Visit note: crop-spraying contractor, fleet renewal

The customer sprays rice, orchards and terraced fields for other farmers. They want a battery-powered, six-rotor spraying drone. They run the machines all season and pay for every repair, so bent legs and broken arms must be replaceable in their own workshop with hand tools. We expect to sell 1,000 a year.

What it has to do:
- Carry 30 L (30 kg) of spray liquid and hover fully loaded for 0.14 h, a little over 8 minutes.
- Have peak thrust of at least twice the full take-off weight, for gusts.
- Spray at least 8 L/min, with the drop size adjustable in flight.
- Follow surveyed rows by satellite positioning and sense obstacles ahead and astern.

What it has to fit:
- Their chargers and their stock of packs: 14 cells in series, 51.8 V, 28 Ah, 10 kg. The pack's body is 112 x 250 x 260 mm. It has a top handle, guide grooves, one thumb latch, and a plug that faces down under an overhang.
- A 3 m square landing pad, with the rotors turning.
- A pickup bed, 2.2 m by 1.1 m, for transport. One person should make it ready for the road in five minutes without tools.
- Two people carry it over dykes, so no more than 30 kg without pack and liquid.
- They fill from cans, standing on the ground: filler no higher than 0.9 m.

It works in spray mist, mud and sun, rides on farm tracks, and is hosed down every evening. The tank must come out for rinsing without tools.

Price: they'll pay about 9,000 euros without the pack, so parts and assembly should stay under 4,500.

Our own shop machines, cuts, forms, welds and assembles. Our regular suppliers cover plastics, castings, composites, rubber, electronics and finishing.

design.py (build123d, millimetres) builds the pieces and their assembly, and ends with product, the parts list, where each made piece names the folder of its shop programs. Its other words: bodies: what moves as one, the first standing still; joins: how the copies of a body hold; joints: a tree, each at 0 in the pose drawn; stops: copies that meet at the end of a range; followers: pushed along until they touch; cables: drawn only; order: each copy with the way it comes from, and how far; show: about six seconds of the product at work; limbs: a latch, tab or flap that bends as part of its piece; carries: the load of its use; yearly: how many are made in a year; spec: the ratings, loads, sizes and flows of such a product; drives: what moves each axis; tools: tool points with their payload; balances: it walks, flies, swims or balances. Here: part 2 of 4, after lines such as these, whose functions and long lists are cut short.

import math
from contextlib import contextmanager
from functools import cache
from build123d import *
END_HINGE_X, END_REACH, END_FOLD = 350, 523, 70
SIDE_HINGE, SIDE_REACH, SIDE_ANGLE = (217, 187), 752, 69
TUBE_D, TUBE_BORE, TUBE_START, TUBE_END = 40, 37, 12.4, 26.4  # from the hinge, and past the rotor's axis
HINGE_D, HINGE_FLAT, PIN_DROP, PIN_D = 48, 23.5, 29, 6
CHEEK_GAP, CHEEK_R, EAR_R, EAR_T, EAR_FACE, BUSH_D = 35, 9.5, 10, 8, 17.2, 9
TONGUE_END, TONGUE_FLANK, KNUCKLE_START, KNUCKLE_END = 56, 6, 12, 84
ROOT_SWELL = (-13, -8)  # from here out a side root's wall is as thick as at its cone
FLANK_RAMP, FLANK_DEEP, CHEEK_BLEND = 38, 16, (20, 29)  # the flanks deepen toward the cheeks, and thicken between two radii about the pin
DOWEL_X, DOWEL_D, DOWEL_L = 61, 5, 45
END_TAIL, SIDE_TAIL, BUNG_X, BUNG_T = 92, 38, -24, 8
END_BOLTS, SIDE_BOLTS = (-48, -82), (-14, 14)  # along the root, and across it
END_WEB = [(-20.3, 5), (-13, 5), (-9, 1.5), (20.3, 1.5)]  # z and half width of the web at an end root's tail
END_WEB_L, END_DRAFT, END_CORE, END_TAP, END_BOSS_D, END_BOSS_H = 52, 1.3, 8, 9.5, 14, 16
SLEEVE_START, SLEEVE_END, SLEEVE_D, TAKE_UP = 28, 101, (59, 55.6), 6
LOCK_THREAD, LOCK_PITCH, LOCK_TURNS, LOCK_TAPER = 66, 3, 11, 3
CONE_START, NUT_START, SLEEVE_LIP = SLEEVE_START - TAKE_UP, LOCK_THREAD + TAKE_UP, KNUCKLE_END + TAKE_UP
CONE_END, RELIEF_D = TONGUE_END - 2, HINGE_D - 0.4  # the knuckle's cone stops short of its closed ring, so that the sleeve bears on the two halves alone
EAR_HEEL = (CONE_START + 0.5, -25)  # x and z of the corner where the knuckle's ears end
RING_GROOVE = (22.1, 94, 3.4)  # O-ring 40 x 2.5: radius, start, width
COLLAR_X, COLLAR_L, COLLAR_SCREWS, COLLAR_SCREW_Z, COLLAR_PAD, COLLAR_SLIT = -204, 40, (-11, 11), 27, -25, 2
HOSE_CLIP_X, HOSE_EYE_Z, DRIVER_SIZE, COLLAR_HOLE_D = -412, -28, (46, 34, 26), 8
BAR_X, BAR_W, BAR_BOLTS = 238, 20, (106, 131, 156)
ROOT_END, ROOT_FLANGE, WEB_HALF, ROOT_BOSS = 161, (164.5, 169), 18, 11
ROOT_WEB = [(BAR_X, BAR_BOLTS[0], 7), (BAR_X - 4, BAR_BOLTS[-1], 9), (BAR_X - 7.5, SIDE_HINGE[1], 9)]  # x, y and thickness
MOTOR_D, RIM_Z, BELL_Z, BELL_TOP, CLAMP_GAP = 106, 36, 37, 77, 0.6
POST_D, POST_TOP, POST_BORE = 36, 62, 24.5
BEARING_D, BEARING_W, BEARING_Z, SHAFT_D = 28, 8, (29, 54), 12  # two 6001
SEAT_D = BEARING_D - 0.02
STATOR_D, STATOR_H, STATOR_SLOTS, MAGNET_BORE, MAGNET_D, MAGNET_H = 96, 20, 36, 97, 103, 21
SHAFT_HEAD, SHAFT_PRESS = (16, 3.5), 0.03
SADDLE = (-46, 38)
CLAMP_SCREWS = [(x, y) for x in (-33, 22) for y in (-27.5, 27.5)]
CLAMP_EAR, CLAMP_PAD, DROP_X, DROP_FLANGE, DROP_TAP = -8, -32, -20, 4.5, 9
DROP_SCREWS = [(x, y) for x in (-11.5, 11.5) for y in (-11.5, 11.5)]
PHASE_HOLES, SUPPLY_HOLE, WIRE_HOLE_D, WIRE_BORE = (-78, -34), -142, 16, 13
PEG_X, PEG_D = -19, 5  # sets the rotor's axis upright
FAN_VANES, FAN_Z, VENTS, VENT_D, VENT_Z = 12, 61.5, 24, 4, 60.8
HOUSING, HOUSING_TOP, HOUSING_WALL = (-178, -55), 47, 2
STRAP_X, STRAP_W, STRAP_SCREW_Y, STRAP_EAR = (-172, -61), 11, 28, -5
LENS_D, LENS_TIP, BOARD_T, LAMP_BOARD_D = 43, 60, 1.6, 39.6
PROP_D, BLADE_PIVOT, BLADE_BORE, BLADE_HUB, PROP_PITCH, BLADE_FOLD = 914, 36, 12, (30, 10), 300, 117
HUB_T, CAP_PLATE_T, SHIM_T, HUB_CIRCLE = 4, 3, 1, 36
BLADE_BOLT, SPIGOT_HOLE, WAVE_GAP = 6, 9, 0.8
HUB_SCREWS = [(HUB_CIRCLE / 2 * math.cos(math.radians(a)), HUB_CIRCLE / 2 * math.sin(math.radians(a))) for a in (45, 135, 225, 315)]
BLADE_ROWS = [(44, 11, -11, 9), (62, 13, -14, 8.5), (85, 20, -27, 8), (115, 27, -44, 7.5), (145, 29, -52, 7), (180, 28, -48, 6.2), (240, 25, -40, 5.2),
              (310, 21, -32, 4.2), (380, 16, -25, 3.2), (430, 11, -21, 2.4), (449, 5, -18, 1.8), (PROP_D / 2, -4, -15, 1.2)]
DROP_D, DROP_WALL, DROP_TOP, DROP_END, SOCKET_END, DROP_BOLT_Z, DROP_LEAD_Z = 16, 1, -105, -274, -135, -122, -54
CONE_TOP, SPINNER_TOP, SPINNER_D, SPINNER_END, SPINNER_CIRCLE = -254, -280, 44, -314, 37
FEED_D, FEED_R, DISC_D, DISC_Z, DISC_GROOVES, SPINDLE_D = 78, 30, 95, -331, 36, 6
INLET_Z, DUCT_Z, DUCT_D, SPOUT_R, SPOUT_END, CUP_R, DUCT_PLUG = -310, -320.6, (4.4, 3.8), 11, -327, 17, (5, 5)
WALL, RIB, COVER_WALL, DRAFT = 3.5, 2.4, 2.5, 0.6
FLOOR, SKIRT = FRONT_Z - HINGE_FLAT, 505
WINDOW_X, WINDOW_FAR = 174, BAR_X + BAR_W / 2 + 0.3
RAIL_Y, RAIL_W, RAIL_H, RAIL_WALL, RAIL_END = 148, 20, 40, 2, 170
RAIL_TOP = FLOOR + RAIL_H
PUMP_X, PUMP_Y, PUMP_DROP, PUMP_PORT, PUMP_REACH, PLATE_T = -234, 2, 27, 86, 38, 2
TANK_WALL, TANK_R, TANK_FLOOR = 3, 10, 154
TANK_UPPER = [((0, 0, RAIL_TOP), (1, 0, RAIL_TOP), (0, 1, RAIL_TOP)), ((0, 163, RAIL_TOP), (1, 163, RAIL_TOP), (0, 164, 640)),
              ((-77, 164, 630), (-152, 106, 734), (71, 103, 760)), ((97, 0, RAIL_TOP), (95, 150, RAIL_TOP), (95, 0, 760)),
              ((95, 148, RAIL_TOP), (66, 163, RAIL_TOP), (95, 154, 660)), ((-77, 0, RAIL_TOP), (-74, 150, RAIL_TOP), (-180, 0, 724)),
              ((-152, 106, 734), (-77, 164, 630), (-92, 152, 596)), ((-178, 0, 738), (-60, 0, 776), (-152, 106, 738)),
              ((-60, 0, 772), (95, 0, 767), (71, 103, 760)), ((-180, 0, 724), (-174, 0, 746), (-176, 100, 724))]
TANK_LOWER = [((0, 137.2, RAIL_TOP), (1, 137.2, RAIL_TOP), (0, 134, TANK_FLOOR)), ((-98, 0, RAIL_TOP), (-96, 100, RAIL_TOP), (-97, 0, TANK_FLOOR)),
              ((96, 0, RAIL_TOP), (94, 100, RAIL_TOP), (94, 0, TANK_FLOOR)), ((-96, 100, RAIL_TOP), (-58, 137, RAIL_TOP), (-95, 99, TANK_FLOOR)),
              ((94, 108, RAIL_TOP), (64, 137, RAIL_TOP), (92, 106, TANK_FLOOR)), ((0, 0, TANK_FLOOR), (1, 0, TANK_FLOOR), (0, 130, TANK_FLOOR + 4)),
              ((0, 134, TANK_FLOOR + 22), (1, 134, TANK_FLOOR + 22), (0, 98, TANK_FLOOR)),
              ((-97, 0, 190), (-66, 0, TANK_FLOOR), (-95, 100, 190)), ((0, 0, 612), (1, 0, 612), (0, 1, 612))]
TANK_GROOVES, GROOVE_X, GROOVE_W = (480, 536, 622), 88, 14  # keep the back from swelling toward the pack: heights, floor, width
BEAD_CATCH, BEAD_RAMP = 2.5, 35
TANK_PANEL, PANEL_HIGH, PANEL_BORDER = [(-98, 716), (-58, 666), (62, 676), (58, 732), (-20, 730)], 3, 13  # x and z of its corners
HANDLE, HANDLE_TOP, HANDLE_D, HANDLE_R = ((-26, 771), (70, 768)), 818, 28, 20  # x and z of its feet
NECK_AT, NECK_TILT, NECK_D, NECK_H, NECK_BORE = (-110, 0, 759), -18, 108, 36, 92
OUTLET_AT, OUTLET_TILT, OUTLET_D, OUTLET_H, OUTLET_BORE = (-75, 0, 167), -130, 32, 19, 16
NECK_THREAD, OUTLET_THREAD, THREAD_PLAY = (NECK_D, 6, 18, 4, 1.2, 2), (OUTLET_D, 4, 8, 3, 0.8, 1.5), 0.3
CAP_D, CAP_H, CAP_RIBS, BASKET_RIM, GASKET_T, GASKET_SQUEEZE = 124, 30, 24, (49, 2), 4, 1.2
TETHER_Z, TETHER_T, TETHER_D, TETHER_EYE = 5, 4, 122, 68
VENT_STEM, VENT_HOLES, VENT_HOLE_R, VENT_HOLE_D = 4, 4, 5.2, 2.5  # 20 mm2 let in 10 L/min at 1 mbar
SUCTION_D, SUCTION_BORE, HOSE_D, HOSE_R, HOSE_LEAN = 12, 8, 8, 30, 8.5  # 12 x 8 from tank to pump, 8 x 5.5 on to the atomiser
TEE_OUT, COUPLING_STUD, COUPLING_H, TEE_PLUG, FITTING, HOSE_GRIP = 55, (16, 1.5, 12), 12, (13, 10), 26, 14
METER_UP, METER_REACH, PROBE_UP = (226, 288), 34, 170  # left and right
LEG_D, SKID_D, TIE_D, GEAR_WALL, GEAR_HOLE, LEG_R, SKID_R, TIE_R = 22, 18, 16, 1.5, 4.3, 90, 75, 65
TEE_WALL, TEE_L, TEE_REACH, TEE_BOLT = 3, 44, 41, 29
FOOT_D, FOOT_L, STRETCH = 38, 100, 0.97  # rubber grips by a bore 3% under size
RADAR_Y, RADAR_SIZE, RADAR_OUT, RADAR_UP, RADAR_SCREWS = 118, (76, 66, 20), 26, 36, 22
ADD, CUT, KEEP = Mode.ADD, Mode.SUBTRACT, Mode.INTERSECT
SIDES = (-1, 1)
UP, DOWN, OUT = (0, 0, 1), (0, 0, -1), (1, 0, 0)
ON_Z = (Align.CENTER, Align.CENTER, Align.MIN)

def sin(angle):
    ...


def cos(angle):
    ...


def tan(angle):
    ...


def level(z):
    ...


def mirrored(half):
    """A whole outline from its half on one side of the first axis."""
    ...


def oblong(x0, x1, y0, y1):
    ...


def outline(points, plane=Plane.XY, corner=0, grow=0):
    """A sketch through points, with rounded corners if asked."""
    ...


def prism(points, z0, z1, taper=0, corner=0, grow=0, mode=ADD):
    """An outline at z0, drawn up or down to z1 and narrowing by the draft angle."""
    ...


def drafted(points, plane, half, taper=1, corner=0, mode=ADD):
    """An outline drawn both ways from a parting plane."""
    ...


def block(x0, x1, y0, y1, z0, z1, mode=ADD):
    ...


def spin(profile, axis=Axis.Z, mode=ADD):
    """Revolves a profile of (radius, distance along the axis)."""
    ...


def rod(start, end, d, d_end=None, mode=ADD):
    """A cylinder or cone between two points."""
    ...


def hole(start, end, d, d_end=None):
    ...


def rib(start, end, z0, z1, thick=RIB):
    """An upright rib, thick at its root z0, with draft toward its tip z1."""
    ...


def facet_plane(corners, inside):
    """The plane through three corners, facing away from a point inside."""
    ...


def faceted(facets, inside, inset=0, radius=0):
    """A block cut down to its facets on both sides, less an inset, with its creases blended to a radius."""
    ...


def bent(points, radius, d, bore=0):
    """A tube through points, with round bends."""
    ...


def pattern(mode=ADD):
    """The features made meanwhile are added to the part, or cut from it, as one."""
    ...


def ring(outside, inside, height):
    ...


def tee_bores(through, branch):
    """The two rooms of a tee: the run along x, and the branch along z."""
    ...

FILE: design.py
def tee(through, branch):
    with BuildPart() as part:
        rod((-TEE_L / 2, 0, 0), (TEE_L / 2, 0, 0), through + 2 * TEE_WALL)
        r, seat = branch / 2 + TEE_WALL, through / 2
        spin([(0, 0), (min(r, seat + TEE_WALL - 1.5), 0), (r, seat), (r, TEE_REACH), (0, TEE_REACH)])
        add(list(tee_bores(through, branch)), mode=CUT)
        for z in (0, TEE_BOLT):
            hole((0, -20, z), (0, 20, z), GEAR_HOLE)
    return part.part


@cache
def make_skid_tee():
    return tee(SKID_D, LEG_D)


@cache
def make_tie_tee():
    return tee(LEG_D, TIE_D)


@cache
def make_foot():
    """A rubber sleeve, pushed on the skid's end; z = 0 is that end."""
    r = FOOT_D / 2
    with BuildPart() as foot:
        spin([(0, 0), (STRETCH * SKID_D / 2, 0), (STRETCH * SKID_D / 2, 8 - FOOT_L), (SKID_D / 2 + 1, 7 - FOOT_L), (r - 1.5, 7 - FOOT_L), (r, 8.5 - FOOT_L),
              (r, 4), (r - 3, 7), (9, 7), (8, 5.5), (0, 5.5)])
    return foot.part


RADAR_BRACKET = (64, 11, 58, 2)  # wide, behind the rod, high, thick


@cache
def make_radar_bracket():
    """An angle on top of the tie rod; x points away from the machine."""
    wide, back, high, t = RADAR_BRACKET
    with BuildPart() as bracket:
        with BuildSketch(Plane.XZ) as side:
            Polygon((-back, 0), (RADAR_OUT, 0), (RADAR_OUT, high), (RADAR_OUT - t, high), (RADAR_OUT - t, t), (-back, t), align=None)
            fillet(side.vertices().sort_by_distance((RADAR_OUT, 0))[0], 2 * t)
            fillet(side.vertices().sort_by_distance((RADAR_OUT - t, t))[0], t)
        extrude(amount=wide / 2, both=True)
        for y in (-RADAR_SCREWS, RADAR_SCREWS):
            hole((0, y, 0), (0, y, t), 4.5)
            hole((RADAR_OUT - t, y, RADAR_UP), (RADAR_OUT, y, RADAR_UP), 4.5)
    return bracket.part


# ================================================================ folding arm
def swung(along, across, angle):
    """x and z of a point of the folded knuckle, measured from the pin."""
    return along * cos(angle) + across * sin(angle), -PIN_DROP - along * sin(angle) + across * cos(angle)


def eye(radius, left, right, top):
    """A sketch in xz: a round eye about the hinge pin, joined to a base from left to right."""
    flanks = []
    for (x, z), side in ((left, -1), (right, 1)):
        reach, way = math.hypot(x, z + PIN_DROP), math.degrees(math.atan2(z + PIN_DROP, x))
        touch = way - side * math.degrees(math.acos(radius / reach))
        flanks.append((radius * cos(touch), radius * sin(touch) - PIN_DROP))
    with BuildSketch(Plane.XZ) as sketch:
        Polygon(left, flanks[0], flanks[1], right, (right[0], top), (left[0], top), align=None)
        with Locations((0, -PIN_DROP)):
            Circle(radius)
    return sketch.sketch


def lock_cone(x, play=0.02):
    """A point on the slight cone by which the sleeve wedges the two halves together."""
    return HINGE_D / 2 + (LOCK_THREAD - x) * tan(LOCK_TAPER) - play, x


def fork_gap(half, opens, top, mode=ADD):
    """The room between two cheeks, with draft toward the end that it opens to."""
    ends = [(x, half + opens * x * tan(DRAFT)) for x in (-40, 40)]
    prism(ends + [(x, -y) for x, y in ends[::-1]], -60, top, mode=mode)


def root_gap():
    with BuildPart() as gap:
        fork_gap(CHEEK_GAP / 2, 1, -5)
        hole((-40, 0, 0), (-15, 0, 0), HINGE_D)
    return gap.part


def flank_edge(lift):
    """x and z of the ramp on which tongue and knuckle part, from the cheeks outward."""
    return [(CHEEK_R, lift - FLANK_DEEP), (CHEEK_R + FLANK_RAMP, lift - TONGUE_FLANK)]


def tube_swing():
    """The room between the tongue's flanks, through which the tube swings out."""
    bore, (near, far) = TUBE_D / 2 + 0.1, CHEEK_BLEND
    with BuildPart() as room:
        spin(mirrored([(0, CHEEK_GAP / 2), (near, CHEEK_GAP / 2), (far, bore), (KNUCKLE_END, bore)]), Axis((0, 0, -PIN_DROP), (0, 1, 0)))
        block(CHEEK_R, TONGUE_END, -HINGE_D, HINGE_D, -HINGE_D / 2, 0, KEEP)
    return room.part


@cache
def root_casting(tail, stop=0):
    """The fixed half of a hinge: a tube with two cheeks below, and a tongue that the sleeve locks, whose flanks reach past the arm tube's middle."""
    r, bore = HINGE_D / 2, TUBE_D / 2 + 0.1
    with BuildPart() as cheeks:
        extrude(eye(CHEEK_R + 0.3, (-14, -14), (CHEEK_R, -14), -2), HINGE_FLAT + 0.2, both=True, taper=1)
        if stop:  # a horn that the knuckle's belly meets when folded
            belly = PIN_DROP - math.sqrt(r**2 - (CHEEK_GAP / 2) ** 2) + 0.3
            drafted([swung(*p, stop) for p in ((2, 0), (4, 8), (12, belly), (19, belly), (19, belly - 5.5), (8, -5))], Plane.XZ, HINGE_FLAT)
        else:  # a pad for the far shoulder bolt
            for side in SIDES:
                rod((0, 0, SIDE_BOLTS[1]), (0, side * r, SIDE_BOLTS[1]), 13, 12)
    neck = [(r, CONE_START - 1)] if stop else [(r, ROOT_SWELL[0]), (lock_cone(CONE_START + 1)[0], ROOT_SWELL[1])]
    with BuildPart() as root:
        spin([(bore, -tail), (r - 1, -tail), (r, 1 - tail), *neck, lock_cone(CONE_START + 1), lock_cone(TONGUE_END - 1), (r - 0.2, TONGUE_END), (bore, TONGUE_END)], Axis.X)
        block(0, CONE_START + 1, -HINGE_FLAT, HINGE_FLAT, -FLANK_DEEP - 1, 0)
        drafted(flank_edge(-0.1) + [(TONGUE_END + 1, -TONGUE_FLANK - 0.1), (TONGUE_END + 1, -r - 4), (CHEEK_R, -r - 4)], Plane.XZ, r + 4, -1, mode=CUT)
        add(tube_swing(), mode=CUT)
        add(cheeks.part)
        add(root_gap(), mode=CUT)
        hole((-tail, 0, 0), (TONGUE_END, 0, 0), 2 * bore)
        flats = [(-tail, HINGE_FLAT - (0 if stop else tail * tan(DRAFT))), (0, HINGE_FLAT), (CONE_START - 1.6, HINGE_FLAT), (CONE_START + 1, r + 4), (TONGUE_END, r + 4)]
        prism(flats + [(x, -y) for x, y in flats[::-1]], -60, r + 4, mode=KEEP)
        if stop:  # a flat for the platform
            drafted(oblong(-tail - 1, -11, -HINGE_FLAT, -r - 1), Plane.XZ, 8, -DRAFT, mode=CUT)
    return root.part


@cache
def end_root_casting():
    """A web between the leads keeps the tube round where it bears on the box, and its foot takes the bolts' threads."""
    tail, web_end, bore = Plane((-END_TAIL, 0, 0), x_dir=UP, z_dir=OUT), END_WEB_L - END_TAIL, TUBE_D / 2 + 0.1
    waist, wall = bore - END_WEB_L * tan(END_DRAFT), bore + 2.5
    with BuildPart() as web:
        spin([(bore, -END_TAIL), (wall, -END_TAIL), (wall, web_end), (waist, web_end)], Axis.X)
        loft([outline(mirrored(END_WEB), tail.offset(along), grow=along * tan(END_DRAFT)) for along in (0, END_WEB_L)], ruled=True)
        fillet(web.edges(Select.NEW).sort_by(SortBy.LENGTH)[-4:], 2)
    with BuildPart() as root:
        add([root_casting(END_TAIL, END_FOLD), web.part])
        spin([(waist, web_end), (wall, web_end), (wall, BUNG_X + BUNG_T), (bore, BUNG_X + BUNG_T)], Axis.X)
        # The foot is cored at the bolts and between them
        for x in END_BOLTS:
            hole((x, 0, -HINGE_FLAT), (x, 0, END_CORE - HINGE_FLAT), 3.8, 2.8)
        prism(oblong(END_BOLTS[1] + 6, END_BOLTS[0] - 6, -2.2, 2.2), -HINGE_FLAT, END_CORE - HINGE_FLAT, 3.5, corner=2, mode=CUT)
    return root.part


def by_root(x, y):
    """x and z in a side root of a point of the aircraft's plan."""
    x, y = x - SIDE_HINGE[0], y - SIDE_HINGE[1]
    return x * cos(SIDE_ANGLE) + y * sin(SIDE_ANGLE), x * sin(SIDE_ANGLE) - y * cos(SIDE_ANGLE)


def root_plan(points):
    return [by_root(*p) for p in points]


@cache
def side_root_casting():
    """A flange shuts the box's window, and a web reaches in between the two bars."""
    web = [(x + side * thick / 2, y) for side in SIDES for x, y, thick in ROOT_WEB[::side]]
    wedge = [(along, HINGE_FLAT + along * tan(DRAFT)) for along in (-50, 0)]
    with BuildPart() as flange:
        drafted(root_plan(oblong(WINDOW_X - 0.2, WINDOW_FAR + 0.5, *ROOT_FLANGE)), Plane.XZ, HINGE_FLAT + 0.1, DRAFT)
        prism(wedge + [(x, -y) for x, y in wedge[::-1]], -60, 60, mode=KEEP)
    with BuildPart() as root:
        add(root_casting(SIDE_TAIL + 2))
        drafted(root_plan(oblong(WINDOW_X - 10, WINDOW_FAR, BAR_BOLTS[1], ROOT_END)), Plane.XZ, HINGE_D / 2 + 1, -DRAFT, mode=CUT)
        drafted(root_plan(web), Plane.XZ, WEB_HALF)
        add(flange.part)
        for y in BAR_BOLTS:
            x, z = by_root(BAR_X, y)
            for side in SIDES:
                rod((x, 0, z), (x, side * WEB_HALF, z), ROOT_BOSS + 0.6, ROOT_BOSS)
                hole((x, side * WEB_HALF, z), (x, 0, z), 4.6, 3.7)
        hole((-SIDE_TAIL - 10, 0, 0), (CHEEK_R, 0, 0), TUBE_D + 0.2)
        mouth, inward = Vector((ROOT_END - SIDE_HINGE[1]) / sin(SIDE_ANGLE), 0, 0), Vector(sin(SIDE_ANGLE), 0, -cos(SIDE_ANGLE))
        hole(mouth - inward * 0.2, mouth + inward * 2.8, TUBE_D + 5, TUBE_D - 1)  # a chamfer for the leads
    return root.part


def root_holes(end):
    """Start, end and diameter of the drilled holes."""
    pin = ((0, HINGE_FLAT + 3, -PIN_DROP), (0, -HINGE_FLAT, -PIN_DROP), PIN_D + 0.1)
    if end:
        return [pin]
    bars = [((x, -WEB_HALF, z), (x, WEB_HALF, z), 5.1) for x, z in root_plan([(BAR_X, y) for y in BAR_BOLTS])]
    return [pin, *bars] + [((0, -HINGE_FLAT, z), (0, HINGE_FLAT, z), 5.1) for z in (*SIDE_BOLTS, 0)]


@cache
def make_end_root():
    with BuildPart() as root:
        add(end_root_casting())
        for start, end, d in root_holes(True):
            hole(start, end, d)
        for x in END_BOLTS:  # tapped M5
            spin([(0, 0), (2.5, 0), (2.5, END_TAP), (2.1, END_TAP), (2.1, END_TAP + 1.5), (0, END_TAP + 2.8)], Axis((x, 0, -HINGE_FLAT), UP), CUT)
    return root.part


@cache
def make_side_root():
    with BuildPart() as root:
        add(side_root_casting())
        for start, end, d in root_holes(False):
            hole(start, end, d)
    return root.part


@cache
def knuckle_casting():
    """The swinging half: a socket for the tube, threaded for the sleeve, with two ears on the pin."""
    r, bore = HINGE_D / 2, TUBE_D / 2 + 0.05
    with BuildPart() as ears:
        extrude(eye(EAR_R + 0.2, (KNUCKLE_START, -FLANK_DEEP), EAR_HEEL, 1 - FLANK_DEEP), EAR_FACE, both=True, taper=1)
        fork_gap(EAR_FACE - EAR_T, -1, 0, CUT)
    with BuildPart() as knuckle:
        spin([(bore, KNUCKLE_START), (r, KNUCKLE_START + 0.3), (r, CONE_START - 0.3), lock_cone(CONE_START + 1.5), lock_cone(CONE_END), (RELIEF_D / 2, CONE_END + 1.5),
              (RELIEF_D / 2, LOCK_THREAD - 0.5), (r, LOCK_THREAD), (r, KNUCKLE_END - 2), (r - 2, KNUCKLE_END), (bore, KNUCKLE_END)], Axis.X)
        drafted(flank_edge(0.2) + [(TONGUE_END + 0.02, 0.2 - TONGUE_FLANK), (TONGUE_END + 0.02, r + 4), (CHEEK_R, r + 4)], Plane.XZ, r + 4, -DRAFT, mode=CUT)
        add(ears.part)
        spin([(0, TUBE_START), (bore, TUBE_START), (bore, KNUCKLE_END - 0.5), (bore + 0.5, KNUCKLE_END), (0, KNUCKLE_END)], Axis.X, CUT)
        hole((-15, 0, 0), (TUBE_START, 0, 0), 2 * bore)
    return knuckle.part


@cache
def make_knuckle():
    with BuildPart() as knuckle:
        add(knuckle_casting())
        hole((0, -30, -PIN_DROP), (0, 30, -PIN_DROP), BUSH_D)
        hole((DOWEL_X, -30, 0), (DOWEL_X, 30, 0), DOWEL_D)
    return knuckle.part


BUSH_PROFILE = [(PIN_D / 2 + 0.1, 0), (BUSH_D / 2 - 0.43, 0), (BUSH_D / 2 - 0.03, 0.4), (BUSH_D / 2 - 0.03, CHEEK_GAP - 0.5),
                (BUSH_D / 2 - 0.43, CHEEK_GAP - 0.1), (PIN_D / 2 + 0.1, CHEEK_GAP - 0.1)]


@cache
def make_hinge_bush():
    """The bolt clamps it between the cheeks, and the knuckle's ears turn on it."""
    with BuildPart() as bush:
        spin(BUSH_PROFILE)
    return bush.part


def lock_sleeve(bore):
    """A nut on the knuckle, along z; its conical mouth slides over the root's tongue. `bore` runs from the nose to the mouth."""
    r, (mouth, neck) = HINGE_D / 2, (d / 2 for d in SLEEVE_D)
    band = SLEEVE_START + 9
    with BuildPart() as sleeve:
        spin([(mouth + 0.5, SLEEVE_START), (mouth + 0.3, band - 1), (mouth - 0.2, band), (neck + 0.5, SLEEVE_LIP - 10), (neck, SLEEVE_LIP - 9), (neck - 0.2, SLEEVE_LIP + 1),
              (r + 1, SLEEVE_LIP + 4), (r + 0.7, SLEEVE_END - 1), (r - 0.3, SLEEVE_END), *bore])
        for k in range(12):  # grip flutes
            x, y = cos(30 * k), sin(30 * k)
            hole((x * (mouth + 3), y * (mouth + 3), band + 3), (x * (neck + 2.8), y * (neck + 2.8), SLEEVE_LIP + 4), 8)
    return sleeve.part


SLEEVE_NOSE = [(TUBE_D / 2 + 0.4, SLEEVE_END), (TUBE_D / 2 + 0.6, SLEEVE_LIP)]
SLEEVE_CONE = [(HINGE_D / 2, NUT_START), lock_cone(LOCK_THREAD, 0), lock_cone(SLEEVE_START + 0.6, 0), (lock_cone(SLEEVE_START)[0] + 0.6, SLEEVE_START)]


@cache
def make_lock_sleeve():
    """Thread and cone are greased; the O-ring in its nose drags on the tube, so that it doesn't shake loose."""
    r, start, wide = RING_GROOVE
    with BuildPart() as sleeve:
        add(lock_sleeve([*SLEEVE_NOSE, (HINGE_D / 2, SLEEVE_LIP), *SLEEVE_CONE]))
        hole((0, 0, start), (0, 0, start + wide), 2 * r)
    return sleeve.part


def arm_tube(reach):
    """Carbon tube 40 x 37, with holes for the dowel, the motor base's peg and the pod's wires, all drilled in one jig."""
    with BuildPart() as tube:
        spin(oblong(TUBE_BORE / 2, TUBE_D / 2, TUBE_START, reach + TUBE_END), Axis.X)
        way = Vector(0, 30, 0) if reach == END_REACH else Vector(0, 0, 30)
        hole(Vector(DOWEL_X, 0, 0) - way, Vector(DOWEL_X, 0, 0) + way, DOWEL_D)
        for x, d in ((PHASE_HOLES[0], WIRE_HOLE_D), (PHASE_HOLES[1], WIRE_HOLE_D), (SUPPLY_HOLE, WIRE_HOLE_D), (PEG_X, PEG_D)):
            hole((reach + x, 0, 10), (reach + x, 0, 30), d)
        if reach == SIDE_REACH:
            hole((reach + COLLAR_X, 0, -10), (reach + COLLAR_X, 0, -30), COLLAR_HOLE_D)
    return tube.part


def tube_grommet():
    """As it sits in the tube's curved wall."""
    with BuildPart() as wall:
        spin(oblong(TUBE_BORE / 2, TUBE_D / 2, -20, 20), Axis.X)
        hole((0, 0, 0), (0, 0, TUBE_D), WIRE_HOLE_D + 0.2)
    with BuildPart() as grommet:
        spin(oblong(TUBE_BORE / 2 - 1.2, TUBE_D / 2 + 1.2, -15, 15), Axis.X)
        rod((0, 0, 0), (0, 0, TUBE_D), WIRE_HOLE_D + 3, mode=KEEP)
        add(wall.part, mode=CUT)
        hole((0, 0, 0), (0, 0, TUBE_D), WIRE_BORE)
    return grommet.part


def bung(d, thick, leads):
    """A foam plug with a slit for each lead, as (x, y, diameter); a slit without a lead stays shut."""
    with BuildPart() as plug:
        Cylinder(d / 2, thick, align=ON_Z)
        for x, y, lead in leads:
            hole((x, y, 0), (x, y, thick), lead)
    return plug.part


def collar_section():
    """An extruded collar, with two ears on top and a pad beneath."""
    with BuildSketch() as sketch:
        Circle(TUBE_D / 2 + 2)
        with Locations((0, COLLAR_SCREW_Z - 2)):
            RectangleRounded(12, 14, 1.5)
        with Locations((0, COLLAR_PAD + 4)):
            RectangleRounded(24, 8, 1.5)
        Circle(TUBE_D / 2, mode=CUT)
    return sketch.sketch


@cache
def make_arm_collar():
    """Mount for an atomiser's driver or a nozzle."""
    with BuildPart() as collar:
        extrude(Plane.YZ * collar_section(), COLLAR_L / 2, both=True)
        block(-COLLAR_L, COLLAR_L, -COLLAR_SLIT / 2, COLLAR_SLIT / 2, 0, 40, CUT)
        for x in COLLAR_SCREWS:
            hole((x, 0, COLLAR_SCREW_Z), (x, 7, COLLAR_SCREW_Z), 3.4)
            hole((x, 0, COLLAR_SCREW_Z), (x, -7, COLLAR_SCREW_Z), 3)
        hole((0, 0, COLLAR_PAD), (0, 0, -15), COLLAR_HOLE_D)
    return collar.part


@cache
def make_hose_clip():
    """A rubber ring on the tube, with an eye for the hose."""
    with BuildPart() as clip:
        with BuildSketch():
            Circle(TUBE_D / 2 + 2.5)
            with Locations((0, HOSE_EYE_Z)):
                Circle(HOSE_D / 2 + 3)
                Circle(HOSE_D / 2 + 0.3, mode=CUT)
            Circle(STRETCH * TUBE_D / 2, mode=CUT)
        extrude(amount=6)
    return clip.part


# ================================================================ rotor pod
def dish(inset=0):
    """The motor base's outer body: a dish on a saddle block."""
    r = MOTOR_D / 2
    with BuildPart() as body:
        spin([(0, 17 + inset), (32 - inset / 3, 17 + inset), (r - 0.3 - inset, 29 + inset / 2), (r - inset, RIM_Z), (0, RIM_Z)])
        prism(oblong(*SADDLE, -24.7, 24.7), 31, 11 if inset else CLAMP_GAP, 1.5, corner=5 - inset, grow=-inset)
    return body.part


@cache
def motor_base_casting():
    """With stock on the post, and cored leads for the clamp screws."""
    with BuildPart() as room:
        add(dish(2.5))
        rod((SADDLE[0] - 10, 0, 0), (SADDLE[1] + 15, 0, 0), TUBE_D + 5.5, mode=CUT)
        for x, y in CLAMP_SCREWS:
            rod((x, y, 10), (x, y, 23), 12, 11, CUT)
    with BuildPart() as base:
        add(dish())
        for x, y in CLAMP_SCREWS:
            prism(oblong(x - 5.2, x + 5.2, y * 0.6, y * 1.19), 29, CLAMP_GAP, 1.8, corner=5)
        add(room.part, mode=CUT)
        spin([(0, 8), (POST_D / 2 + 2.2, 8), (POST_D / 2 + 1.5, BELL_Z + 0.5), (POST_D / 2 + 0.9, BELL_Z + 0.5), (POST_D / 2 + 0.4, POST_TOP + 0.5), (0, POST_TOP + 0.5)])
        seat, low, high = BEARING_D / 2, BEARING_Z[0] + BEARING_W, BEARING_Z[1]
        spin([(0, 0), (seat + 1.2, 0), (seat + 0.5, BEARING_Z[0] - 1), (seat - 0.4, BEARING_Z[0] - 0.5), (seat - 0.6, low - 0.5), (POST_BORE / 2 - 0.7, low - 0.5),
              (POST_BORE / 2 - 0.3, high + 0.5), (seat - 0.6, high + 0.5), (seat - 0.4, POST_TOP + 0.5), (0, POST_TOP + 0.5)], mode=CUT)
        hole((SADDLE[0] - 10, 0, 0), (SADDLE[1] + 15, 0, 0), TUBE_D)
        rod((PEG_X, 0, TUBE_D / 2 + 1), (PEG_X, 0, TUBE_BORE / 2 - 1.5), PEG_D - 0.05, PEG_D - 0.3)
        hole((PHASE_HOLES[1], 0, 10), (PHASE_HOLES[1], 0, 30), WIRE_HOLE_D + 0.4, WIRE_HOLE_D - 0.2)
        for angle in (70, 90, 110, 250, 270, 290):  # vents and drains
            hole((43 * cos(angle), 43 * sin(angle), 15), (43 * cos(angle), 43 * sin(angle), 33), 8.6, 8)
        for x, y in CLAMP_SCREWS:
            hole((x, y, CLAMP_GAP), (x, y, CLAMP_GAP + 9), 3.1, 2.5)
    return base.part


POST_PROFILE = [(POST_D / 2 + 3, BELL_Z), (POST_D / 2, BELL_Z), (POST_D / 2, POST_TOP - 0.5), (POST_D / 2 - 0.5, POST_TOP)]
SEAT_PROFILE = [(SEAT_D / 2 + 0.4, POST_TOP), (SEAT_D / 2, POST_TOP - 0.4), (SEAT_D / 2, BEARING_Z[1]), (POST_BORE / 2, BEARING_Z[1]),
                (POST_BORE / 2, BEARING_Z[0] + BEARING_W), (SEAT_D / 2, BEARING_Z[0] + BEARING_W), (SEAT_D / 2, BEARING_Z[0] - 2)]
CLAMP_TAP = 11


@cache
def make_motor_base():
    with BuildPart() as base:
        add(motor_base_casting())
        spin(POST_PROFILE + SEAT_PROFILE + [(0, SEAT_PROFILE[-1][1]), (0, POST_TOP + 2), (POST_PROFILE[0][0], POST_TOP + 2)], mode=CUT)
        for x, y in CLAMP_SCREWS:
            hole((x, y, CLAMP_GAP), (x, y, 31), 3.3)
            hole((x, y, CLAMP_GAP), (x, y, CLAMP_GAP + CLAMP_TAP), 4)
    return base.part


def half_pipe(x0, x1, wall):
    """The lower half of a clamp round the tube, its ends drawn in for draft."""
    r = TUBE_D / 2 + wall
    spin([(0, x0), (r, x0), (r, x1), (0, x1)], Axis.X)
    prism(oblong(x0, x1, -r - 1, r + 1), -CLAMP_GAP, -r - 1, 1.5, mode=KEEP)


@cache
def pod_clamp_casting():
    with BuildPart() as clamp:
        half_pipe(*SADDLE, 3)
        for x, y in CLAMP_SCREWS:
            prism(oblong(x - 5.5, x + 5.5, y * 0.66, y * 1.19), -CLAMP_GAP, CLAMP_EAR + 1.5, 2, corner=4)
        for x in (SADDLE[0] + 3, 3, SADDLE[1] - 9):  # ribs
            loft([outline(oblong(x - t, x + t, -w, w), level(z)) for z, t, w in ((-10, 1.8, 20), (CLAMP_PAD + 2, 1.2, 15))], ruled=True)
        loft([outline(oblong(SADDLE[0] + 3, SADDLE[1] - 9, y - t, y + t), level(z)) for y in (-13,) for z, t in ((-15, 1.7), (CLAMP_PAD + 2, 1.2))], ruled=True)
        mirror(about=Plane.XZ)
        for x, y in DROP_SCREWS:
            rod((DROP_X + x, y, -14), (DROP_X + x, y, CLAMP_PAD), 8.8, 8)
        hole((SADDLE[0] - 1, 0, 0), (SADDLE[1] + 1, 0, 0), TUBE_D)
        for x, y in CLAMP_SCREWS:
            hole((x, y, -CLAMP_GAP), (x, y, -30), 4.5, 5)
        for x, y in DROP_SCREWS:
            hole((DROP_X + x, y, CLAMP_PAD), (DROP_X + x, y, CLAMP_PAD + DROP_TAP), 3, 2.6)
    return clamp.part


@cache
def make_pod_clamp():
    with BuildPart() as clamp:
        add(pod_clamp_casting())
        for x, y in DROP_SCREWS:
            spin([(0, 0), (2, 0), (2, DROP_TAP), (1.65, DROP_TAP), (1.65, DROP_TAP + 1.5), (0, DROP_TAP + 2.5)], Axis((DROP_X + x, y, CLAMP_PAD), (0, 0, 1)), CUT)
    return clamp.part


def housing_body(inset=0):
    inner, outer = HOUSING
    rows = [(CLAMP_GAP, 0, 0, 23.6), (34, 1.2, 1.2, 22.4), (HOUSING_TOP - 4, 9, 5, 19.5)]  # z, drawn in at either end, half width
    with BuildPart() as body:
        loft([outline(oblong(inner + a, outer - b, -w, w), level(z - inset * (z > 34)), 6 - inset, -inset) for z, a, b, w in rows], ruled=True)
    return body.part


@cache
def housing_casting():
    """The controller's finned housing, which straddles the tube."""
    inner, outer = HOUSING
    top = HOUSING_TOP - 4
    with BuildPart() as housing:
        add(housing_body())
        for k in range(-4, 5):  # cooling fins
            prism(oblong(inner + 42, outer - 8, 4 * k - 0.9, 4 * k + 0.9), top - 0.5, HOUSING_TOP, 3)
        prism(oblong(inner + 13, inner + 39, -17, 17), top - 0.5, HOUSING_TOP - 1, 20, corner=3)
        for x in STRAP_X:
            prism(oblong(x - STRAP_W / 2, x + STRAP_W / 2, -STRAP_SCREW_Y - 4.5, STRAP_SCREW_Y + 4.5), CLAMP_GAP, CLAMP_GAP + 6, 2, corner=4)
        add(housing_body(HOUSING_WALL), mode=CUT)
        hole((inner - 1, 0, 0), (outer + 1, 0, 0), TUBE_D)
    return housing.part


def strap_screws():
    return [(x, side * STRAP_SCREW_Y) for x in STRAP_X for side in SIDES]


@cache
def make_controller_housing():
    with BuildPart() as housing:
        add(housing_casting())
        for x, y in strap_screws():
            hole((x, y, CLAMP_GAP), (x, y, CLAMP_GAP + 6), 3)
    return housing.part


@cache
def make_housing_strap():
    with BuildPart() as strap:
        half_pipe(-STRAP_W / 2, STRAP_W / 2, 3)
        prism(oblong(-STRAP_W / 2 + 0.3, STRAP_W / 2 - 0.3, -STRAP_SCREW_Y - 4.5, STRAP_SCREW_Y + 4.5), -CLAMP_GAP, STRAP_EAR + 0.6, 2, corner=4)
        hole((-STRAP_W, 0, 0), (STRAP_W, 0, 0), TUBE_D)
        with Locations((0, -STRAP_SCREW_Y), (0, STRAP_SCREW_Y)):
            Hole(1.7)
    return strap.part


BELL_OUTSIDE = [(MOTOR_D / 2, BELL_Z), (MOTOR_D / 2, 64), (MOTOR_D / 2 - 1.5, 65.6), (24, 73), (22.5, 73), (22.5, BELL_TOP - 0.5), (22, BELL_TOP)]
BELL_INSIDE = [(8.5, POST_TOP), (9, 70.5), (22, 70.5), (50, 63.4), (50.2, BELL_Z + MAGNET_H)]


def fan_vanes():
    """Under the bell's top: they draw air up through the base and the stator, and throw it out of the vents."""
    with BuildPart() as vane:
        prism(oblong(23, 51, -1.2, 1.2), 71, FAN_Z, 2)
        spin([(0, FAN_Z), (51.5, FAN_Z), (51.5, 64.3), (22, 72), (0, 72)], mode=KEEP)
    with PolarLocations(0, FAN_VANES):
        add(vane.part)


def bell_vents():
    """Start and end of each drilled hole under the shoulder."""
    angles = [360 * (k + 0.5) / VENTS for k in range(VENTS)]
    return [[(r * cos(a), r * sin(a), VENT_Z) for r in (MOTOR_D / 2, BELL_INSIDE[-1][0] - 0.6)] for a in angles]


@cache
def bell_casting():
    """With stock on the skirt, the seats and the bore."""
    r, seat = MOTOR_D / 2, MAGNET_D / 2
    with BuildPart() as bell:
        spin([(r + 0.9, BELL_Z - 0.5), (r + 0.4, BELL_OUTSIDE[1][1]), *BELL_OUTSIDE[2:4], (23, 73), (22.8, BELL_TOP + 0.5), (5.2, BELL_TOP + 0.5), (5.6, POST_TOP - 0.5),
              (8.47, POST_TOP - 0.5), *BELL_INSIDE[1:], (50.3, BELL_Z + MAGNET_H - 0.5), (seat - 0.9, BELL_Z + MAGNET_H - 0.5), (seat - 0.3, BELL_Z - 0.5)])
        fan_vanes()
    return bell.part


@cache
def make_bell():
    """Balanced to G6.3 with its magnets and shaft, by putty between the vanes."""
    bore, seat = (SHAFT_D - SHAFT_PRESS) / 2, MAGNET_D / 2 + 0.02
    with BuildPart() as bell:
        spin([*BELL_OUTSIDE, (bore, BELL_TOP), (bore, POST_TOP), *BELL_INSIDE, (seat, BELL_Z + MAGNET_H), (seat, BELL_Z + 0.4), (seat + 0.4, BELL_Z)])
        fan_vanes()
        with pattern(CUT):
            for start, end in bell_vents():
                rod(start, end, VENT_D)
        for x, y in HUB_SCREWS:  # propeller seat: four M4 on a 36 mm circle
            hole((x, y, BELL_TOP), (x, y, 68), 4)
    return bell.part


SHAFT_END, SHAFT_TAP = BEARING_Z[0] + 0.3, 11
SHAFT_PROFILE = [(SHAFT_D / 2 - 0.5, SHAFT_END), (SHAFT_D / 2, SHAFT_END + 0.8), (SHAFT_D / 2, BELL_TOP), (SHAFT_HEAD[0] / 2 - 0.03, BELL_TOP),
                 (SHAFT_HEAD[0] / 2 - 0.03, BELL_TOP + SHAFT_HEAD[1] - 0.5), (SHAFT_HEAD[0] / 2 - 0.53, BELL_TOP + SHAFT_HEAD[1])]


@cache
def make_motor_shaft():
    """Its head holds the bell down and centres the blade hub."""
    with BuildPart() as shaft:
        spin([(2.5, SHAFT_END), *SHAFT_PROFILE, (0, SHAFT_PROFILE[-1][1]), (0, SHAFT_END + SHAFT_TAP + 4.3), (2.1, SHAFT_END + SHAFT_TAP + 3),
              (2.1, SHAFT_END + SHAFT_TAP), (2.5, SHAFT_END + SHAFT_TAP)])
    return shaft.part


SPACER = (16, SHAFT_D + 0.1, BEARING_Z[1] - BEARING_Z[0] - BEARING_W)


@cache
def make_bearing_spacer():
    """Between the inner rings, so that the end screw doesn't load the balls."""
    return ring(*SPACER)


PIVOT_GRIP, SPIGOT_D, SPIGOT_SHORT = BLADE_HUB[1] + 2 * SHIM_T + WAVE_GAP, SPIGOT_HOLE - 0.15, 0.3
PIVOT_ENDS = (SPIGOT_SHORT - HUB_T, PIVOT_GRIP + CAP_PLATE_T - SPIGOT_SHORT)

def spigot(end, shoulder):
    """One end of the pivot bush, from its face to its shoulder's rim."""
    return [(SPIGOT_D / 2 - 0.3, end), (SPIGOT_D / 2, end + math.copysign(0.3, shoulder - end)), (SPIGOT_D / 2, shoulder), (BLADE_BORE / 2, shoulder)]


@cache
def make_pivot_bush():
    """Its spigots carry the blade's pull, 5 kN at 4,500 rpm, into hub and cap, which a screw at each end clamps on its shoulders."""
    low, high = PIVOT_ENDS
    with BuildPart() as bush:
        spin([(BLADE_BOLT / 2, low), *spigot(low, 0), *spigot(high, PIVOT_GRIP)[::-1], (BLADE_BOLT / 2, high)])
    return bush.part


def dog_bone(waist):
    with BuildSketch() as sketch:
        Rectangle(2 * BLADE_PIVOT, waist)
        with Locations((-BLADE_PIVOT, 0), (BLADE_PIVOT, 0)):
            Circle(BLADE_HUB[0] / 2 - 1)
        if waist > 20:
            Circle(HUB_CIRCLE / 2 + 5.5)
        fillet([v for v in sketch.vertices() if abs(abs(v.Y) - waist / 2) < 0.01], 6)
    return sketch.sketch


@cache
def make_blade_hub():
    with BuildPart() as hub:
        extrude(dog_bone(22), HUB_T)
        Hole(SHAFT_HEAD[0] / 2 + 0.1)
        with Locations(*HUB_SCREWS):
            Hole(2.25)
        with Locations((-BLADE_PIVOT, 0), (BLADE_PIVOT, 0)):
            Hole(SPIGOT_HOLE / 2)
    return hub.part


@cache
def make_blade_cap():
    with BuildPart() as plate:
        extrude(dog_bone(18), CAP_PLATE_T)
        with Locations((-9, 0), (9, 0)):
            Hole(3)
        with Locations((-BLADE_PIVOT, 0), (BLADE_PIVOT, 0)):
            Hole(SPIGOT_HOLE / 2)
    return plate.part


LENS_NECK, LENS_FACE = TUBE_END + BOARD_T, SADDLE[1] + 2


@cache
def make_lamp_lens():
    """Along z; its neck is sealed into the pod's clamp, against the lamp board."""
    r, neck, face = LENS_D / 2, TUBE_D / 2 - 0.04, LENS_FACE
    with BuildPart() as lens:
        spin([(neck - 2, LENS_NECK), (neck - 0.12, LENS_NECK), (neck, face), (neck - 0.5, LENS_TIP - 6), (r - 6, LENS_TIP - 1), (7, LENS_TIP), (5, LENS_TIP - 2.5),
              (0, LENS_TIP - 2.5), (0, LENS_TIP - 5), (6, LENS_TIP - 5), (8, LENS_TIP - 2.6), (r - 7.2, LENS_TIP - 3.3), (neck - 2.6, LENS_TIP - 7)])
        with BuildPart(mode=Mode.PRIVATE) as prisms:
            with BuildSketch(Plane.XZ):
                Polygon((r - 2.5, face), (r, face), (r - 0.6, LENS_TIP - 5), (r - 5, LENS_TIP + 0.5), (9, LENS_TIP + 1), (9, LENS_TIP - 1.5), (r - 6.5, LENS_TIP - 2),
                        (r - 3.2, LENS_TIP - 6.5), align=None)
            extrude(amount=1.1, both=True)
            loft([outline(oblong(0, r + 2, -half, half), level(z)) for z, half in ((face, 1), (LENS_TIP + 1, 0.7))], mode=KEEP)
        with PolarLocations(0, 14, 360 / 28):
            add(prisms.part)
    return lens.part


@cache
def make_lamp_board():
    with BuildPart() as board:
        Cylinder(LAMP_BOARD_D / 2, BOARD_T, align=ON_Z)
    return board.part


def blade(hand):
    """A folding blade about its pivot, along x; hand 1 turns anticlockwise seen from above."""
    sections = []
    for radius, lead, trail, thick in BLADE_ROWS:
        twist = math.degrees(math.atan(PROP_PITCH / (2 * math.pi * max(radius, 130)))) * min((radius - BLADE_ROWS[0][0]) / 60, 1)
        camber = min((radius - BLADE_ROWS[0][0]) / 60, 1) * 0.04 * (lead - trail)
        plane = Plane((radius - BLADE_PIVOT, 0, 0), x_dir=(0, hand * cos(twist), sin(twist)), z_dir=(hand, 0, 0))
        shape = [(lead + (trail - lead) * f, camber * 4 * f * (1 - f), thick / 2 * t) for f, t in ((0.05, 0.6), (0.3, 1), (0.65, 0.72))]
        with BuildSketch(plane) as section_:
            with BuildLine():
                Spline((trail, 0.25), *[(u, c + t) for u, c, t in shape[::-1]], (lead, 0), *[(u, c - t) for u, c, t in shape], (trail, -0.25))
                Line((trail, -0.25), (trail, 0.25))
            make_face()
        sections.append(section_.sketch)
    with BuildPart() as part:
        loft(sections)
        Cylinder(BLADE_HUB[0] / 2, BLADE_HUB[1])
        Hole(BLADE_BORE / 2 + 0.05)
    return part.part


def stator():
    """Laminations on a spoked hub, with their end windings."""
    with BuildPart() as part:
        with BuildSketch():
            Circle(STATOR_D / 2)
            with PolarLocations(STATOR_D / 2, STATOR_SLOTS):
                Rectangle(5, 2, mode=CUT)
            with PolarLocations(25, 6):
                Circle(4, mode=CUT)
            Circle(POST_D / 2 + 0.02, mode=CUT)
        extrude(amount=STATOR_H)
        spin([(31, 0), (33, -3), (43, -3), (45, 0), (45, STATOR_H), (43, STATOR_H + 3), (33, STATOR_H + 3), (31, STATOR_H)])
    return part.part


# ================================================================ atomiser
@cache
def drop_socket_moulding():
    face = CLAMP_PAD - DROP_FLANGE
    with BuildPart() as socket:
        spin([(DROP_D / 2 + 1.1, CLAMP_PAD), (21.5, CLAMP_PAD), (21.3, face), (12.5, face), (11.8, face - 1.5), (10.6, SOCKET_END), (DROP_D / 2 + 0.1, SOCKET_END)])
        for x, y in DROP_SCREWS:
            hole((x, y, CLAMP_PAD), (x, y, face), 4.5)
    return socket.part


@cache
def make_drop_socket():
    with BuildPart() as socket:
        add(drop_socket_moulding())
        hole((0, -15, DROP_BOLT_Z), (0, 15, DROP_BOLT_Z), 3.1)
        hole((15, 0, DROP_LEAD_Z), (4, 0, DROP_LEAD_Z), 7)
    return socket.part


@cache
def make_drop_tube():
    with BuildPart() as tube:
        spin(oblong(DROP_D / 2 - DROP_WALL, DROP_D / 2, DROP_END, DROP_TOP))
        hole((0, -15, DROP_BOLT_Z), (0, 15, DROP_BOLT_Z), 3.2)
    return tube.part


CONE_PROFILE = [(DROP_D / 2 + 2, CONE_TOP), (DROP_D / 2 + 2.5, CONE_TOP - 0.5), (DROP_D / 2 + 2.5, CONE_TOP - 7), (15.3, SPINNER_TOP + 6), (15.3, SPINNER_TOP + 3),
                (SPINNER_D / 2 + 1, SPINNER_TOP + 3), (SPINNER_D / 2 + 1.5, SPINNER_TOP + 2.5), (SPINNER_D / 2 + 1.5, SPINNER_TOP)]
CONE_BORE = [(DROP_D / 2 + 0.53, CONE_TOP), (DROP_D / 2 + 0.03, CONE_TOP - 0.5), (DROP_D / 2 + 0.03, DROP_END), (6.5, DROP_END), (6.5, SPINNER_TOP)]
SPINNER_SCREWS = [(SPINNER_CIRCLE / 2 * cos(a), SPINNER_CIRCLE / 2 * sin(a)) for a in (60, 180, 300)]


@cache
def make_atomiser_cone():
    with BuildPart() as cone:
        spin(CONE_PROFILE + CONE_BORE[::-1])
        for x, y in SPINNER_SCREWS:
            hole((x, y, SPINNER_TOP), (x, y, SPINNER_TOP + 3), 3.4)
    return cone.part


@cache
def make_feed_cover():
    """A shallow hood over the disc; a duct leads the liquid from its inlet to a spout beside the spindle."""
    r, top, rim = FEED_D / 2, SPINNER_END, SPINNER_END - 10
    with BuildPart() as cover:
        spin([(6, top), (24, top), (r - 1.2, top - 4.5), (r - 0.2, top - 6), (r, rim), (r - 2.5, rim), (r - 2.8, top - 6.4), (23.5, top - 2.5), (6, top - 2.5)])
        prism(oblong(SPOUT_R, 24, -3.9, 3.9), top - 2, rim, 1)
        prism(oblong(23, r + 1, -3.7, 3.7), rim, top - 2.5, -1)
        rod((SPOUT_R, 0, top - 2), (SPOUT_R, 0, SPOUT_END), 8, 7.4)
        for end in (INLET_Z, DUCT_Z + 1):
            rod((FEED_R, 0, top - 4), (FEED_R, 0, end), 12.8, 12.4)
        hole((FEED_R, 0, INLET_Z), (FEED_R, 0, INLET_Z - 8), 7)  # for an M6 insert
        hole((FEED_R, 0, INLET_Z - 8), (FEED_R, 0, DUCT_Z), 3.8, 3.6)
        hole((r + 2, 0, DUCT_Z), (SPOUT_R, 0, DUCT_Z), *DUCT_D)  # a plug shuts its mouth
        hole((SPOUT_R, 0, SPOUT_END), (SPOUT_R, 0, DUCT_Z + 2), 4.4, 4.1)
        for x, y in SPINNER_SCREWS:
            hole((x, y, top), (x, y, top - 2.5), 3.4)
    return cover.part


def d_flat(play=0):
    """The atomiser's spindle: 6 mm with a flat."""
    with BuildSketch() as sketch:
        Circle(SPINDLE_D / 2 + play)
        with Locations((SPINDLE_D / 2 - 0.5 + play, 0)):
            Rectangle(2, 8, align=(Align.MIN, Align.CENTER), mode=CUT)
    return sketch.sketch


@cache
def make_atomiser_disc():
    """5 L/min at 10,000 rpm take 0.2 N m. The liquid gathers under the lip of a cup and spills over all round; radial vanes lead it to the rim, where it breaks into drops."""
    r = DISC_D / 2
    with BuildPart() as disc:
        spin([(0, DISC_Z + 5), (5.6, DISC_Z + 5), (5.8, DISC_Z), (r - 8, DISC_Z), (r, DISC_Z + 2), (r, DISC_Z + 0.5), (r - 7.6, DISC_Z - 2.4), (0, DISC_Z - 2.4)])
        spin([(CUP_R, DISC_Z), (CUP_R, DISC_Z + 0.8), (CUP_R - 0.4, DISC_Z + 1.8), (CUP_R - 0.2, DISC_Z + 2.2), (CUP_R + 1.2, DISC_Z + 2.2), (CUP_R + 1.4, DISC_Z)])
        with BuildSketch(level(DISC_Z - 0.5)):
            with PolarLocations((r + CUP_R + 3) / 2, DISC_GROOVES):
                Rectangle(r - CUP_R - 5, 1.2)
        extrude(amount=4, taper=1)
        extrude(level(DISC_Z - 3) * d_flat(0.1), 9, mode=CUT)
    return disc.part


def atomiser_motor():
    with BuildPart() as case:
        spin([(0, SPINNER_TOP), (SPINNER_D / 2, SPINNER_TOP), (SPINNER_D / 2, SPINNER_END), (4.03, SPINNER_END), (4.03, SPINNER_END + 6), (13, SPINNER_END + 6),
              (13, SPINNER_TOP - 8), (4.03, SPINNER_TOP - 8), (4.03, SPINNER_TOP - 2), (0, SPINNER_TOP - 2)])
        for k in range(12):  # cooling flutes
            x, y = 23 * cos(30 * k + 15), 23 * sin(30 * k + 15)
            hole((x, y, SPINNER_TOP - 3), (x, y, SPINNER_END + 3), 6)
        for x, y in SPINNER_SCREWS:
            hole((x, y, SPINNER_TOP), (x, y, SPINNER_TOP - 8), 3)
            hole((x, y, SPINNER_END), (x, y, SPINNER_END + 8), 3)
    return case.part


def atomiser_spindle():
    with BuildPart() as spindle:
        spin([(0, SPINNER_TOP - 2.1), (4, SPINNER_TOP - 2.1), (4, SPINNER_TOP - 8.1), (12.5, SPINNER_TOP - 8.1), (12.5, SPINNER_END + 6.1), (4, SPINNER_END + 6.1),
              (4, DISC_Z + 5), (0, DISC_Z + 5)])
        extrude(level(DISC_Z + 5) * d_flat(), -7.2)
        rod((0, 0, DISC_Z - 2), (0, 0, DISC_Z - 9), 4)
    return spindle.part


# ================================================================ tank and plumbing
NECK = Pos(NECK_AT) * Rot(0, NECK_TILT, 0)
OUTLET = Pos(OUTLET_AT) * Rot(0, OUTLET_TILT, 0)


def axis_of(place):
    return Plane(place).location.z_axis


def helix(d, pitch, start, half_turns, crest, high):
    """A right-hand ridge round z with 30 degree flanks, which begins on +x."""
    foot, half = d / 2 - 0.5, crest / 2 + (high + 0.5) * tan(30)
    section = outline([(foot, -half), (d / 2 + high, -crest / 2), (d / 2 + high, crest / 2), (foot, half)], Plane.XZ)
    with BuildPart() as arc:
        with BuildLine() as path:
            Helix(pitch, pitch / 2, d / 2)
        sweep(section, path.line, is_frenet=True)
    return [Pos(0, 0, start + k * pitch / 2) * Rot(0, 0, 180 * k) * arc.part for k in range(half_turns)]


def groove_for(d, pitch, start, half_turns, crest, high):
    """The sizes of the groove that takes a ridge: open to the cap's mouth, and half a turn longer."""
    return d + 2 * THREAD_PLAY, pitch, start - 2 * pitch, half_turns + 5, crest + 0.2, high


@cache
def tank_body(inset=0):
    """The tank's outside, or with an inset the room in it."""
    (x0, _), (x1, _) = HANDLE
    with BuildPart() as handle:
        add(bent([(x0, 0, 760), (x0, 0, HANDLE_TOP), (x1, 0, HANDLE_TOP), (x1, 0, 760)], HANDLE_R, HANDLE_D - 2 * inset))
        for x, z in HANDLE:  # flared feet
            rod((x, 0, z - 4 - 1.4 * inset), (x, 0, z + 8 - 1.4 * inset), HANDLE_D + 18, HANDLE_D - 6)
    upper = faceted(TANK_UPPER, (0, 0, 660), inset, TANK_R)
    with BuildPart() as tank:
        if inset:  # the powder rounds the shoulder's inner edge
            add(faceted(TANK_LOWER, (0, 0, 400), inset - 1, TANK_R))
            add(Pos(0, 0, -1) * upper, mode=KEEP)
            flank = TANK_LOWER[0][0][1]
            extrude(outline(mirrored([(RAIL_TOP, flank - inset - 0.1), (RAIL_TOP + inset + 0.1, flank + 0.5)]), Plane.ZY), 52, both=True)
        add(upper)
        for side in SIDES:  # a panel in a raised border on each shoulder
            face = facet_plane([(x, side * y, z) for x, y, z in TANK_UPPER[2]], (0, 0, 660))
            corners = [face.to_local_coords(face.intersect(Axis((x, 0, z), (0, 1, 0)))) for x, z in TANK_PANEL]
            panel = [(p.X, p.Y) for p in corners]
            border = ((-TANK_WALL - 1, PANEL_BORDER + 8), (PANEL_HIGH, PANEL_BORDER - 5))
            loft([outline(panel, face.offset(out - inset), 10 + grow, grow - 0.3 * inset) for out, grow in border], ruled=True)
            loft([outline(panel, face.offset(out - inset), 10 + grow, grow + 0.3 * inset) for out, grow in ((PANEL_HIGH + 1, 2), (0.3, -5))], ruled=True, mode=CUT)
        add(faceted(TANK_LOWER, (0, 0, 400), inset, TANK_R))
        for z in TANK_GROOVES:
            groove = mirrored([(GROOVE_X - inset, GROOVE_W / 2 + 0.4 * inset), (GROOVE_X + 12 - inset, GROOVE_W / 2 + 0.4 * inset + 12)])
            extrude(outline([(x, z + up) for x, up in groove], Plane.XZ), 200, both=True, mode=CUT)
        add(handle.part)
        for side in SIDES:  # beads that snap under the rails; a pull of about 130 N on the handle springs the flanks in
            tip, top = RAIL_Y - RAIL_W / 2 + BEAD_CATCH, FLOOR - 0.1 - BEAD_CATCH / tan(BEAD_RAMP)
            bead = [(tip - 12, top + 12 / tan(BEAD_RAMP)), (tip, top), (tip, top - 5), (tip - 12, top - 60)]
            stations = ((-48, 5), (-30, 0), (30, 0), (48, 5))  # along the rail, and how far sunk
            loft([outline([(side * (y - sunk), z) for y, z in bead], Plane.YZ.offset(x), grow=-inset) for x, sunk in stations], ruled=True)
        for place, thread, high in ((NECK, NECK_THREAD, NECK_H), (OUTLET, OUTLET_THREAD, OUTLET_H)):
            r, flare = thread[0] / 2 - inset, 4 - inset / 3
            spin([(0, -14), (r + 6, -14), (r + 6, flare - 8), (r, flare), (r, high - inset - 1), (r - 1, high - inset), (0, high - inset)], axis_of(place))
            if not inset:
                add([place * arc for arc in helix(*thread)])
    return tank.part


@cache
def make_tank():
    with BuildPart() as tank:
        add(tank_body())
        add(tank_body(TANK_WALL), mode=CUT)
        for place, d, high in ((NECK, NECK_BORE, NECK_H), (OUTLET, OUTLET_BORE, OUTLET_H)):
            spin(oblong(0, d / 2, high - TANK_WALL - 1, high + 1), axis_of(place), CUT)
    return tank.part


CAP_SEAT = NECK_H + GASKET_T - GASKET_SQUEEZE  # about 100 N squeeze the foam on the neck, outside the basket's rim


def threaded(cap, thread):
    with BuildPart() as part:
        add(cap)
        for arc in helix(*groove_for(*thread)):
            add(arc, mode=CUT)
    return part.part


def filler_cap_moulding():
    r, bore, top = CAP_D / 2, NECK_D / 2 + THREAD_PLAY, CAP_SEAT + 3
    low = top - CAP_H
    with BuildPart() as cap:
        spin([(VENT_STEM / 2, CAP_SEAT), (bore, CAP_SEAT), (bore + 0.25, low + 1), (bore + 1.2, low), (r - 1.6, low), (r - 2.6, low + 5), (r - 3, top - 2), (r - 5, top), (VENT_STEM / 2, top)])
        with BuildSketch(level(low)):
            with PolarLocations(r - 2, CAP_RIBS):
                Rectangle(4, 3)
        extrude(amount=CAP_H - 4, taper=1)
        for side in SIDES:  # grip bar and cross ribs, parted by the vent
            rib((0, side * 9), (0, side * 46), top - 0.5, top + 7, 3)
            rib((side * 9, 0), (side * 50, 0), top - 0.5, top + 2, 2)
        spin([(7, top - 0.5), (9.4, top - 0.5), (9.2, top + 7), (7.2, top + 7)])
        with PolarLocations(VENT_HOLE_R, VENT_HOLES):
            Hole(VENT_HOLE_D / 2)
    return cap.part


@cache
def make_filler_cap():
    return threaded(filler_cap_moulding(), NECK_THREAD)


BASKET_DEEP = 62


@cache
def make_filler_basket():
    """A strainer that hangs in the neck."""
    r, floor, rim, top = NECK_BORE / 2 - 0.4, NECK_H - BASKET_DEEP, BASKET_RIM[0], NECK_H + BASKET_RIM[1]
    with BuildPart() as basket:
        spin([(0, floor), (r - 8, floor), (r, NECK_H), (rim, NECK_H), (rim, top), (r - 1.6, top), (r - 9.6, floor + 1.8), (0, floor + 1.8)])
        with BuildSketch(level(floor)):
            for k in range(-7, 8):
                half = math.sqrt((r - 12) ** 2 - (4 * k) ** 2)
                with Locations((4 * k, half / 2 + 0.75), (4 * k, -half / 2 - 0.75)):
                    Rectangle(1.4, half - 1.5)
        extrude(amount=1.8, mode=CUT)
    return basket.part


CAP_GASKET = (NECK_D + 2 * THREAD_PLAY + 0.8, 2 * BASKET_RIM[0] + 1.5, GASKET_T)


@cache
def make_cap_gasket():
    return ring(*CAP_GASKET)


@cache
def make_tether_ring():
    """Sprung over the thread on to the neck; the cap's cord is tied to its eye."""
    with BuildPart() as tether:
        with BuildSketch():
            Circle(TETHER_D / 2)
            with Locations((4 - TETHER_EYE, 0)):
                SlotOverall(24, 16)
            Circle(0.99 * NECK_D / 2, mode=CUT)
            with Locations((-TETHER_EYE, 0)):
                Circle(2.5, mode=CUT)
        extrude(amount=TETHER_T)
    return tether.part


OUTLET_SEAT = OUTLET_H + 1.5  # its lip stops on the neck, and the O-ring of 2 is squeezed by a quarter
OUTLET_TOP = OUTLET_SEAT + COUPLING_STUD[2]


@cache
def outlet_cap_moulding():
    bore, top = OUTLET_D / 2 + THREAD_PLAY, OUTLET_SEAT + 3
    with BuildPart() as cap:
        spin([(6.9, OUTLET_SEAT), (9.8, OUTLET_SEAT), (10, OUTLET_H), (12, OUTLET_H), (12, OUTLET_SEAT), (bore, OUTLET_SEAT),
              (bore + 0.14, 5.5), (bore + 0.6, 5), (bore + 3.5, 5), (bore + 3.2, top - 1), (bore + 1.9, top), (11.8, top), (11.6, OUTLET_TOP), (7.1, OUTLET_TOP)])
        with BuildSketch(level(5)):
            with PolarLocations(bore + 3.4, 10):
                Rectangle(3, 2.4)
        extrude(amount=top - 8, taper=1)
    return cap.part


@cache
def make_outlet_cap():
    """Takes the quick coupling, M16 x 1.5, and holds the strainer on the neck."""
    with BuildPart() as cap:
        add(threaded(outlet_cap_moulding(), OUTLET_THREAD))
        hole((0, 0, OUTLET_SEAT), (0, 0, OUTLET_TOP), COUPLING_STUD[0])
    return cap.part


TEE_AT = (OUTLET * Pos(0, 0, TEE_OUT)).position
TEE_SEAT = OUTLET_TOP + COUPLING_H - TEE_OUT
PORT_Y, PORT_Z = PUMP_Y + PUMP_PORT, SKIRT - PLATE_T - PUMP_DROP
HOSE_WAY = Vector(-sin(HOSE_LEAN), 0, cos(HOSE_LEAN))


def up_hose(distance):
    """A point on the run from an elbow to its pump, in that run's plane."""
    return TEE_AT + HOSE_WAY * distance


def hose(points):
    return bent(points, HOSE_R, SUCTION_D, SUCTION_BORE)


def meter_hose(meter):
    return hose([up_hose(FITTING - HOSE_GRIP), up_hose(meter - METER_REACH + HOSE_GRIP)])
